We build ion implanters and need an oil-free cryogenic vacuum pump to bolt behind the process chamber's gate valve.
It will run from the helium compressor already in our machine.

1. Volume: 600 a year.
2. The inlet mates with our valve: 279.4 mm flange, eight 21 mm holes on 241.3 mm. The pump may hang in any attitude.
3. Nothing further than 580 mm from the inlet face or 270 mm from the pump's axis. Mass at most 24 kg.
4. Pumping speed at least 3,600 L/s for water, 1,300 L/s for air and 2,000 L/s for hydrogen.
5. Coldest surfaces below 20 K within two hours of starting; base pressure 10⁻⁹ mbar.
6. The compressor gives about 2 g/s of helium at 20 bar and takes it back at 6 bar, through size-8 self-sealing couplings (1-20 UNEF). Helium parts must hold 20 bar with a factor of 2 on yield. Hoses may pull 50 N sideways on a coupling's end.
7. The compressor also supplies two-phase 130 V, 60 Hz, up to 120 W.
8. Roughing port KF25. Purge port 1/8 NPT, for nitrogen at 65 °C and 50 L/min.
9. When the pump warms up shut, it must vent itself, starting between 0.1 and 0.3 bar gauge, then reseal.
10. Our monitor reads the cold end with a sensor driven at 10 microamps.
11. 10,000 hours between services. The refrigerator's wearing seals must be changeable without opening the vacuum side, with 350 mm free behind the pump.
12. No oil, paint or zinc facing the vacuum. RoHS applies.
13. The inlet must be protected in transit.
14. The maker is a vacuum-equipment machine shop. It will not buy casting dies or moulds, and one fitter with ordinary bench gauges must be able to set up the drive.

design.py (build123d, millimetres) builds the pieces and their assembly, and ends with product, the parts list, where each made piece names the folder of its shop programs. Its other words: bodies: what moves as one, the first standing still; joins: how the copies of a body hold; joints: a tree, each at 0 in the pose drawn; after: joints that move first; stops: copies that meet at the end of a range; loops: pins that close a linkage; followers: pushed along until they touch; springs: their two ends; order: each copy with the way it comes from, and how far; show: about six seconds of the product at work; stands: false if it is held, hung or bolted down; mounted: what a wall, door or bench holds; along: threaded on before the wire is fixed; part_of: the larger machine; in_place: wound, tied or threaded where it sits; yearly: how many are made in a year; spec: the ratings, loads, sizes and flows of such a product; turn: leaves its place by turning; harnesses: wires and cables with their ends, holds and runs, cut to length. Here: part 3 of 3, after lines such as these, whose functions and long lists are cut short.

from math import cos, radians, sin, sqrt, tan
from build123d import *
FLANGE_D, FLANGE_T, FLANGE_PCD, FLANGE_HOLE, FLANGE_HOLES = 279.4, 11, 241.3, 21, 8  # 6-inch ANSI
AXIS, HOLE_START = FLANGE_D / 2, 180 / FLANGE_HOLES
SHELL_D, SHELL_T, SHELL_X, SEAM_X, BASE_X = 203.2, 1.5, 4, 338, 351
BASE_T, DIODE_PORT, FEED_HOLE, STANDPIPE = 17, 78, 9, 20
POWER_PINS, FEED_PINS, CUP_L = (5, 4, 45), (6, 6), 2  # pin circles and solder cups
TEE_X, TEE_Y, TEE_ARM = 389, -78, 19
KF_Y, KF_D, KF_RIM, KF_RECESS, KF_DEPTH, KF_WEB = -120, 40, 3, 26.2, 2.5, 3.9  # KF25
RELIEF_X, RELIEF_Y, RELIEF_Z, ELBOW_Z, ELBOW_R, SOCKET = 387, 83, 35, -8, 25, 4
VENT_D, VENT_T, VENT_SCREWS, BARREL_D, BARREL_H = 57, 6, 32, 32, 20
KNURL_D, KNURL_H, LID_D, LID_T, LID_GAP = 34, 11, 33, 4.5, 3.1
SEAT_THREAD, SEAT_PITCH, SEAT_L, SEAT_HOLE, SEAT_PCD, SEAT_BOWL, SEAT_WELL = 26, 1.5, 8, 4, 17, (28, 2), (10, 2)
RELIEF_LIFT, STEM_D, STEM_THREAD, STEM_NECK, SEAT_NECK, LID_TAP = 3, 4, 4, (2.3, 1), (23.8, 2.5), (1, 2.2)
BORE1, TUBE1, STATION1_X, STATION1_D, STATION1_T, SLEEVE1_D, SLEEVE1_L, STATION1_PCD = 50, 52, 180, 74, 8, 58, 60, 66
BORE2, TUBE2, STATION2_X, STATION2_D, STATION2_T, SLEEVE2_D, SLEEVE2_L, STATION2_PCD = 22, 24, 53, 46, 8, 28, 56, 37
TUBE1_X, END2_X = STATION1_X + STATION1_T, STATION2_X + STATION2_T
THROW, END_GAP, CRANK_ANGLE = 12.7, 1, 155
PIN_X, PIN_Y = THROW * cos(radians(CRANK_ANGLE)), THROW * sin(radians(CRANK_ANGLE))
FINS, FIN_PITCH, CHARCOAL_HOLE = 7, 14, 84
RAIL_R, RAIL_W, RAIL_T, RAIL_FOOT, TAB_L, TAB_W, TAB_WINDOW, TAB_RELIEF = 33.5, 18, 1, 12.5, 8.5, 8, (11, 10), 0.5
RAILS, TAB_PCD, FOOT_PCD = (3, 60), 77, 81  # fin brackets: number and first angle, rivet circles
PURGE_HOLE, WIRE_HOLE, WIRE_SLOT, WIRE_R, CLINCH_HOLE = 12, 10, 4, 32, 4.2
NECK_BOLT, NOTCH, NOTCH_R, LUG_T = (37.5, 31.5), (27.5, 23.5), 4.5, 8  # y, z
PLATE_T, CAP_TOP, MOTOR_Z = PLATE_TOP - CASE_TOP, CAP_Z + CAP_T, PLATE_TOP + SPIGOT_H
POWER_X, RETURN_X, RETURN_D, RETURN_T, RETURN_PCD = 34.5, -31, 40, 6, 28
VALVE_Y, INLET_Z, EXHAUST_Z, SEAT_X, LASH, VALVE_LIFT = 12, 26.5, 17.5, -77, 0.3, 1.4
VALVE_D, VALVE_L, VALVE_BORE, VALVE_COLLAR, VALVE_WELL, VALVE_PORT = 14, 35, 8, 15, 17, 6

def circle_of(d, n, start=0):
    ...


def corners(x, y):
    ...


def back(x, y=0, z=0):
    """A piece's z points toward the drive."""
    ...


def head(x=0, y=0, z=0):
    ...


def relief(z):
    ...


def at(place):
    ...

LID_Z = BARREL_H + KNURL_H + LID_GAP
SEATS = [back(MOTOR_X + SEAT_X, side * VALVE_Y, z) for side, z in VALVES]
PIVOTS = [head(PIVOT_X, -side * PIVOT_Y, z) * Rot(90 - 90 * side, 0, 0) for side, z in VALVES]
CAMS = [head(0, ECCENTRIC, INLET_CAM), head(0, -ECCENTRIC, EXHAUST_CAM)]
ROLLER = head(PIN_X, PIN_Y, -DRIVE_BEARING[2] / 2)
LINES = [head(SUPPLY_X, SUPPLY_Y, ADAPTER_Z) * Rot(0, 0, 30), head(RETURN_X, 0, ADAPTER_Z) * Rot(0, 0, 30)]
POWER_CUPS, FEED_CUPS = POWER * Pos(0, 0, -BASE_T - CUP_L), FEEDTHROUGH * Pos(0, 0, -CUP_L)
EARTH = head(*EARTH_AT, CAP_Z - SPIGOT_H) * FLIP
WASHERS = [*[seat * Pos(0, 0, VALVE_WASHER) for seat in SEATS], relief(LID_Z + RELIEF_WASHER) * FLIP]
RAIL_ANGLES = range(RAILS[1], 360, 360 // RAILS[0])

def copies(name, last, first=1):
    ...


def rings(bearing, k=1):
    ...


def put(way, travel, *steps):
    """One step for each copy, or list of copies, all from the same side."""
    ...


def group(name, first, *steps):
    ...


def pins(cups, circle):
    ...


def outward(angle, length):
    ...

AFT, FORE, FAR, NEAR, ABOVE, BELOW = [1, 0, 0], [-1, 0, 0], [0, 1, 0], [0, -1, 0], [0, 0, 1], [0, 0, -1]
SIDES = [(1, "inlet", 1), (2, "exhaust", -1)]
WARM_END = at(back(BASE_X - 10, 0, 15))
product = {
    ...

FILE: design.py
    "joins": [
        *[[a + "-1", b + "-1", "weld"] for a, b in (  # TIG
            ("Inlet flange", "Shell"), ("Shell", "Base plate"), ("Elbow", "Base plate"), ("Elbow", "Relief body"), ("Tee flange", "Tee"),
            ("Roughing flange", "Tee"), ("Purge fitting", "Tee"), ("Purge tube", "Purge fitting"), ("Supply tube", "Supply foot"),
            ("Supply tube", "Coupling adapter"))],
        ["Return stub-1", "Coupling adapter-2", "weld"],
        *[[a + "-1", b + "-1", "braze"] for a, b in (  # in a vacuum furnace
            ("First cylinder", "Base plate"), ("First cylinder", "First station"), ("Second cylinder", "First station"),
            ("Second cylinder", "Second station"))],
        *[[f"Louvre {k}-1", "Spider-1", "solder"] for k in "ABCDE"],
        *[[a, "Shield-1", "solder"] for a in copies("Shield bracket", 4)],  # sweated under the riveted legs, before plating
        *[[f"Charcoal-{k + 1}", f"Fin-{k + 1}", "glue"] for k in range(FINS)],
        *[[a, "Crankcase-1", "glue"] for a in ("Rod guide-1", "Tail guide-1")],  # epoxy
        *[[a + "-1", b + "-1", "glue"] for a, b in (  # thread lock
            ("Drive rod", "Displacer cap"), ("Displacer cap", "First displacer"), ("Displacer link", "Second displacer"),
            ("Retainer screw", "Crankcase"))],
        *[[a, "Crankcase-1", "press"] for a in copies("Dowel", 4)],
        *[[a + "-1", b + "-1", "press"] for a, b in (
            ("Lower bearing outer", "Motor plate"), ("Upper bearing outer", "Motor plate"), ("Lower bearing inner", "Camshaft"),
            ("Upper bearing inner", "Camshaft"), ("Valve bearing inner", "Camshaft"), ("Camshaft", "Crank"), ("Crank pin", "Crank"),
            ("Crank pin", "Drive bearing inner"), ("Shaft pin", "Motor shaft"), ("Link pin", "First displacer"), ("Dust cap", "Purge fitting"))],
        ["Valve bearing inner-2", "Crank-1", "press"], ["Shaft pin-2", "Crank-1", "press"],
        *[[f"{a}-{k}", b, "press"] for k in (1, 2) for a, b in (
            ("Shaft pin", "Camshaft-1"), ("Yoke pad", "Yoke-1"), ("Yoke pin", "Yoke-1"), ("Rocker bush", f"Rocker-{k}"))],
        *[[a, b, "press"] for a, b in zip(copies("Clinch nut", 4), copies("Shield bracket", 4))],
        *[[a, b, "clamp"] for a in copies("Clamp half", 2) for b in ("Roughing flange-1", "Blank flange-1")],
        *[[a, b, "tie"] for a in [*copies("Cable tie", 3), "Short cable tie-1"] for b in ("Inlet flange-1", "Shipping cover-1")],
    ],
    "joints": [
        {"name": "crank", "type": "hinge", "on": "frame", "moves": "crank", "at": at(head(z=MOTOR_Z)), "axis": ABOVE},
        {"name": "roller", "type": "hinge", "on": "crank", "moves": "roller", "at": at(ROLLER), "axis": ABOVE},
        {"name": "stroke", "type": "slide", "on": "frame", "moves": "displacers", "at": at(head()), "axis": AFT, "range": [-THROW - PIN_X, THROW - PIN_X]},
        *[{"name": f"{v} cam", "type": "hinge", "on": "crank", "moves": f"{v} cam", "at": at(CAMS[k - 1]), "axis": ABOVE} for k, v, _ in SIDES],
        *[{"name": f"{v} rocker", "type": "hinge", "on": "frame", "moves": f"{v} rocker", "at": at(PIVOTS[k - 1]), "axis": [0, 0, side], "range": [0, 1.9]}
          for k, v, side in SIDES],
        # The cams lift the valves 1.27; the rest of the range is for a tighter lash
        *[{"name": f"{v} valve", "type": "slide", "on": "frame", "moves": f"{v} valve", "at": at(SEATS[k - 1]), "axis": FORE, "range": [0, VALVE_LIFT]}
          for k, v, _ in SIDES],
        {"name": "relief", "type": "slide", "on": "frame", "moves": "relief", "at": at(relief(BARREL_H)), "axis": ABOVE, "range": [0, RELIEF_LIFT]},
    ],
    "loops": [{"between": ["displacers", "roller"], "type": "slot", "at": at(head(PIN_X, PIN_Y)), "axis": ABOVE, "along": FAR}],
    "followers": [
        *[{"joint": f"{v} rocker", "between": [f"Rocker-{k}", f"Valve bearing outer-{k}"], "toward": -1} for k, v, _ in SIDES],
        *[{"joint": f"{v} valve", "between": [f"Valve poppet-{k}", f"Rocker-{k}"], "toward": -1} for k, v, _ in SIDES],
    ],
    "stops": [
        *[{"joint": f"{v} valve", "at": 0, "between": [f"Valve poppet-{k}", f"{v.title()} seat-1"]} for k, v, _ in SIDES],
        {"joint": "relief", "at": 0, "between": ["Relief seal-1", "Relief seat-1"]},
        {"joint": "relief", "at": RELIEF_LIFT, "between": ["Relief stem-1", "Relief seat-1"]},
    ],
    "springs": [
        *[{"copy": f"Valve spring-{k}", "from": ["frame", at(SEATS[k - 1] * Pos(0, 0, VALVE_L))], "to": [f"{v} valve", at(WASHERS[k - 1])]} for k, v, _ in SIDES],
        {"copy": "Relief spring-1", "from": ["relief", at(WASHERS[2])], "to": ["frame", at(relief(BARREL_H - SEAT_L + SEAT_WELL[1]))]},
    ],
    "order": [
        group("cold finger", "Base plate-1", *put(AFT, 170, "First cylinder-1"), *put(FORE, 40, "First station-1", "Second cylinder-1", "Second station-1")),
        group("inlet array", "Spider-1", *put(AFT, 30, *[f"Louvre {k}-1" for k in "EDCBA"])),
        # Each fin is coated singly: the charcoal is sprinkled on wet epoxy
        *[group(f"fin-{k}", f"Fin-{k}", {"put": [f"Charcoal-{k}"], "in_place": "poured"}) for k in range(1, FINS + 1)],
        group("cold array", "Fin bracket-1", {"put": copies("@fin", FINS), "path": [outward(RAIL_ANGLES[0] - 90, TAB_L), [130, 0, 0]]},
              *[{"put": [f"Fin bracket-{k + 1}"], "path": [outward(RAIL_ANGLES[k] - 90, -TAB_L), [-130, 0, 0]]} for k in (1, 2)],
              *put(FORE, 5, copies("Fin rivet", FINS * RAILS[0])), *put(FORE, 20, copies("Foot foil", RAILS[0]), "Top plate-1", copies("Foot rivet", RAILS[0]))),
        group("tee", "Purge fitting-1", *put(FORE, 250, "Purge tube-1", "Tee-1", "Tee flange-1"), *put(NEAR, 20, "Roughing flange-1")),
        group("exhaust", "Elbow-1", *put(ABOVE, 20, "Relief body-1")),
        group("supply line", "Supply foot-1", *put(ABOVE, 20, "Supply tube-1", "Coupling adapter-1")),
        group("return line", "Return stub-1", *put(ABOVE, 20, "Coupling adapter-2")),
        group("relief valve", "Relief poppet-1", *put(BELOW, 40, "Relief seal-1", "Relief seat-1", "Relief stem-1", "Relief spring-1", "Stem washer-3"),
              *put(FORE, 25, "Stem clip-3")),
        group("inlet poppet", "Valve poppet-1", *put(AFT, 40, "Stem seal-1")),
        group("inlet cartridge", "Inlet seat-1", *put(AFT, 40, "Seat seal-1", "Sleeve seal-1"), *put(FORE, 60, "@inlet poppet"),
              *put(AFT, 25, "Valve spring-1", "Stem washer-1"), *put(ABOVE, 15, "Stem clip-1")),
        group("exhaust cartridge", "Exhaust seat-1", *put(AFT, 40, "Seat seal-2"), *put(FORE, 60, "Valve poppet-2"),
              *put(AFT, 25, "Valve spring-2", "Stem washer-2"), *put(ABOVE, 15, "Stem clip-2")),
        group("second stage", "Second displacer-1",
              *put(AFT, 100, "Filter disc-1", "Shot regenerator-1", "Felt pad-1", "Filter disc-2", "Bed spring-1", "Second seal-1", "Displacer link-1")),
        group("displacers", "First displacer-1", *put(AFT, 110, "Gauze regenerator-1", "First seal-1", "Displacer cap-1", "Drive rod-1"),
              *put(FORE, 25, "@second stage"), *put(ABOVE, 55, "Link pin-1")),
        group("yoke", "Yoke-1", *put(BELOW, 10, copies("Yoke pad", 2))),
        group("camshaft", "Camshaft-1", *put(BELOW, 30, rings("Valve bearing")), *put(ABOVE, 30, rings("Lower bearing"), rings("Upper bearing"))),
        group("crank", "Crank-1", *put(BELOW, 25, "Crank spacer-1", rings("Drive bearing"), "Crank pin-1"),
              *put(ABOVE, 25, rings("Valve bearing", 2), "Cam spacer-1", "@camshaft"), *put(FAR, 30, "Shaft pin-2")),
        *[group(f"{v} rocker", f"Rocker-{k}", *put(ABOVE, 15, f"Rocker bush-{k}")) for k, v, _ in SIDES],
        # This unit goes in with the neck upward, so that the rockers lie on their cams. Once it is bolted down, and before the
        # motor tube goes on, each post is turned until a dial gauge on its poppet's head reads the lift, and is locked
        group("motor", "Motor plate-1", *put(BELOW, 20, ["Inlet post-1", "Exhaust post-1"]), *put(ABOVE, 40, copies("Lock nut", 2), ["Motor-1", "Motor shaft-1"]),
              *put(BELOW, 45, copies("Motor screw", 4), "@crank"), *put(AFT, 65, "Shaft pin-1"),
              *[{"put": [f"@{v} rocker"], "turn": {"at": at(PIVOTS[k - 1]), "axis": [0, 0, side], "angle": 25}, "from": BELOW, "travel": 40} for k, v, side in SIDES],
              *put(FORE, 15, copies("Post clip", 2))),
        group("cap", "Motor cap-1", *put(BELOW, 10, "Housing seal-3", "Earth screw-1"),
              *put(ABOVE, 30, ["Port seal-5", "Port seal-8"], "Power receptacle-1", "@return line"),
              *[{"put": [f"Return screw-{k + 1}"], "path": [[0, 0, 13], [2 * x, 2 * y, 0]]} for k, (x, y) in enumerate(circle_of(RETURN_PCD, 3, 90))]),
        group("drive", "Crankcase-1", {"put": ["Tail guide-1"], "path": [[-25, 0, 0], [0, 0, 70]]},
              *put(FORE, 15, copies("Dowel", 2)), *put(ABOVE, 15, copies("Dowel", 4, 3)),
              *put(FORE, 60, "Rod guide-1", "Rod seal-1", "Backup washer-1", "Gland clip-1"), *put(ABOVE, 70, "@yoke"), *put(AFT, 90, "Tail rod-1"),
              *put(FORE, 70, "@inlet cartridge", "@exhaust cartridge", "Retainer washer-1", "Retainer screw-1", "Neck seal-1", "@displacers"),
              {"put": copies("Yoke pin", 2), "from": ABOVE, "travel": 60},
              *put(ABOVE, 110, "Housing seal-1", "@motor", copies("Plate screw", 4), "Housing seal-2", "Motor tube-1", "@cap", copies("Tie bolt", 8)),
              {"put": ["Port seal-7"], "path": [[0, 0, 5], [-30, 0, 0]]}, {"put": ["@supply line"], "path": [[0, 0, 2], [-40, 0, 0]]},
              *put(ABOVE, 20, copies("Foot screw", 2), copies("Port seal", 10, 9), copies("Helium coupling", 2)),
              *put(NEAR, 20, "Port seal-1", "Plug-1"), *put(FAR, 20, ["Port seal-2", "Port seal-4"], ["Plug-2", "Helium relief valve-1"]),
              *put(AFT, 20, "Port seal-3", "Plug-3"),
              *put(BELOW, 40, "Window seal-1", "Sight glass-1", "Window cushion-1", "Window ring-1", copies("Window screw", 6))),
        {"put": ["@cold finger"]}, *put(AFT, 50, "@exhaust"), *put(FORE, 340, "Shell-1", "Inlet flange-1"),
        *put(AFT, 300, "@drive"),
        *[{"put": [f"Neck bolt-{k + 1}"], "path": [[16.5, 0, 0], [0, 0, z], [0, y / 2, z / 2]]} for k, (y, z) in enumerate(corners(*NECK_BOLT))],
        {"put": ["Diode-1"], "path": [[0, 0, -20], [-80, 0, 0]]},
        *[{"put": [name], "path": [[13, 0, 0], [0, 0, -20], [-90, 0, 0]]} for name in ("Lock washer-15", "Diode screw-1")],
        *put(AFT, 25, "Port seal-6", "Diode feedthrough-1", copies("Feedthrough screw", 4)),
        *[group(name, name, *put(AFT, 5, nut)) for name, nut in zip(copies("Shield bracket", 4), copies("Clinch nut", 4))],
        group("shield", "Shield-1", *put(FORE, 40, *copies("@Shield bracket", 4)),
              *[step for k in range(4) for step in put(outward(90 * k - 90, 1), 10, copies("Rivet", 2 * k + 2, 2 * k + 1))]),
        *put(FORE, 190, "First foil-1", "@shield", copies("Lock washer", 6), copies("Array screw", 6)),
        *put(FORE, 190, "Second foil-1", "@cold array", copies("Lock washer", 10, 7), copies("Array screw", 10, 7),
             copies("Bracket foil", 4), "@inlet array", copies("Lock washer", 14, 11), copies("Spider screw", 4)),
        *put(AFT, 200, "Tee seal-1", "@tee"), *put(AFT, 14, copies("Tee screw", 4)), *put(AFT, 20, "Dust cap-1"),
        *put(ABOVE, 25, "Relief body seal-1", "@relief valve"),
        *put(NEAR, 20, ["Centring ring-1", "Centring seal-1"], "Blank flange-1"),
        *put(ABOVE, 30, "Clamp half-1"), *put(BELOW, 30, "Clamp half-2"), *put(AFT, 20, "Clamp bolt-1"),
        *put(FORE, 20, "Inlet seal-1", "Shipping cover-1"), {"put": [*copies("Cable tie", 3), "Short cable tie-1"], "in_place": "tied"},
    ],
    "harnesses": [
        # The compressor supplies, switches and fuses both phases
        {"name": "Motor leads", "after": "Motor tube-1",
         "ends": {"motor": {"on": "Motor-1", "by": "lead", "at": at(head(-22, 0, MOTOR_Z + 57)), "out": FORE, "row": FAR},
                  "power": {"on": "Power receptacle-1", "by": "solder", "at": at(POWER_CUPS), "out": BELOW, "pins": pins(POWER_CUPS, POWER_PINS)},
                  "earth": {"on": "Earth screw-1", "by": "ring M4", "at": at(EARTH), "out": [0.8, -0.6, 0], "row": BELOW}},
         "runs": [["motor", 125, at(head(-30, -18, MOTOR_Z + 57)), at(head(0, -35, MOTOR_Z + 56)), at(head(30, -17, MOTOR_Z + 56)), "power"],
                  ["power", 50, "earth"]],
         "wires": [["PE", "power.4", "earth.1", "AWG22 PTFE green-yellow", 0]] + [
             [net, f"motor.{k}", f"power.{k}", f"AWG22 PTFE {colour}", amps] for k, net, colour, amps in (
             (1, "Phase A", "red", 0.6), (2, "Phase B", "black", 0.6), (3, "Common", "white", 0.85), (4, "PE", "green-yellow", 0))]},
        # Laid along the bare cold finger and soldered outside its port, so the shield goes on and off over it;
        # the monitor that feeds the diode is no part of the pump
        {"name": "Diode leads", "after": "Port seal-6",
         "ends": {"diode": {"on": "Diode-1", "by": "lead", "at": at(back(END2_X + 2, 0, -STATION2_PCD / 2 - 4)), "out": BELOW, "row": FAR},
                  "base": {"on": "Diode feedthrough-1", "by": "solder", "at": at(FEED_CUPS), "out": FORE, "pins": pins(FEED_CUPS, FEED_PINS)}},
         "holds": {name: {"by": "glue", "on": on, "at": at(back(x, 0, -r)), "along": AFT} for name, on, x, r in (  # thermal anchors
             ("second", "Second cylinder-1", 130, TUBE2 / 2 + 1), ("slot", "First station-1", STATION1_X + STATION1_T / 2, WIRE_R - 1),
             ("first", "First cylinder-1", 280, TUBE1 / 2 + 1))},
         "runs": [["diode", 74, at(back(72, 0, -25)), at(back(100, 0, -18)), "second", 60, "slot", 98, "first", 150, at(back(305, 45, -55)), "base"]],
         "wires": [["Anode", "diode.1", "base.1", "AWG32 PTFE red", 0.00001], ["Cathode", "diode.2", "base.2", "AWG32 PTFE black", 0.00001]]},
    ],
    "show": [{"move": {"crank": 1800}, "seconds": 4.2, "steady": True}, {"move": {"relief": RELIEF_LIFT}, "seconds": 0.9}, {"move": {"relief": 0}, "seconds": 0.9}],
    "stands": False,
    "mounted": ["Inlet flange-1"],  # bolted to a gate valve once the cover is off
    "part_of": "ion implanter",
    "spec": {
        "size": [527, FLANGE_D, 367], "grams": 21400, "rpm": 72, "volts": 130, "watts": 100, "mbar": 1e-9, "bake_c": 66,
        "vacuum": ["Shell-1", "Inlet flange-1", "Base plate-1"],
        "mates": [["Roughing flange-1", "KF25 flange", [TEE_X, KF_Y + KF_WEB / 2, AXIS], NEAR], ["Inlet flange-1", f"PCD {FLANGE_PCD}"],
                  ["Purge fitting-1", "1/8 NPT"]],
        "work": [{"drive": "crank", "by": "motor", "out": "stroke", "travel": 2 * THROW, "newtons": 150, "rated": 2800}],
        "loads": [{"in": name, "bar": 24} for name in ("First cylinder-1", "Second cylinder-1", "Motor tube-1", "Supply tube-1")],
        "flows": [
            {"of": "helium", "bar": 20, "in": at(LINES[0]), "out": WARM_END, "open": {"crank": 90}, "shut": {"crank": 270}},
            {"of": "helium", "bar": 20, "in": WARM_END, "out": at(LINES[1]), "open": {"crank": 270}, "shut": {"crank": 90}},
            {"of": "nitrogen", "bar": 0.2, "in": at(back(BASE_X - BASE_T, RELIEF_Y, ELBOW_Z)), "out": at(relief(LID_Z - 1) * Pos(0, KNURL_D / 2 + 1)),
             "open": {"relief": RELIEF_LIFT}, "shut": {"relief": 0}},
        ],
    },
}
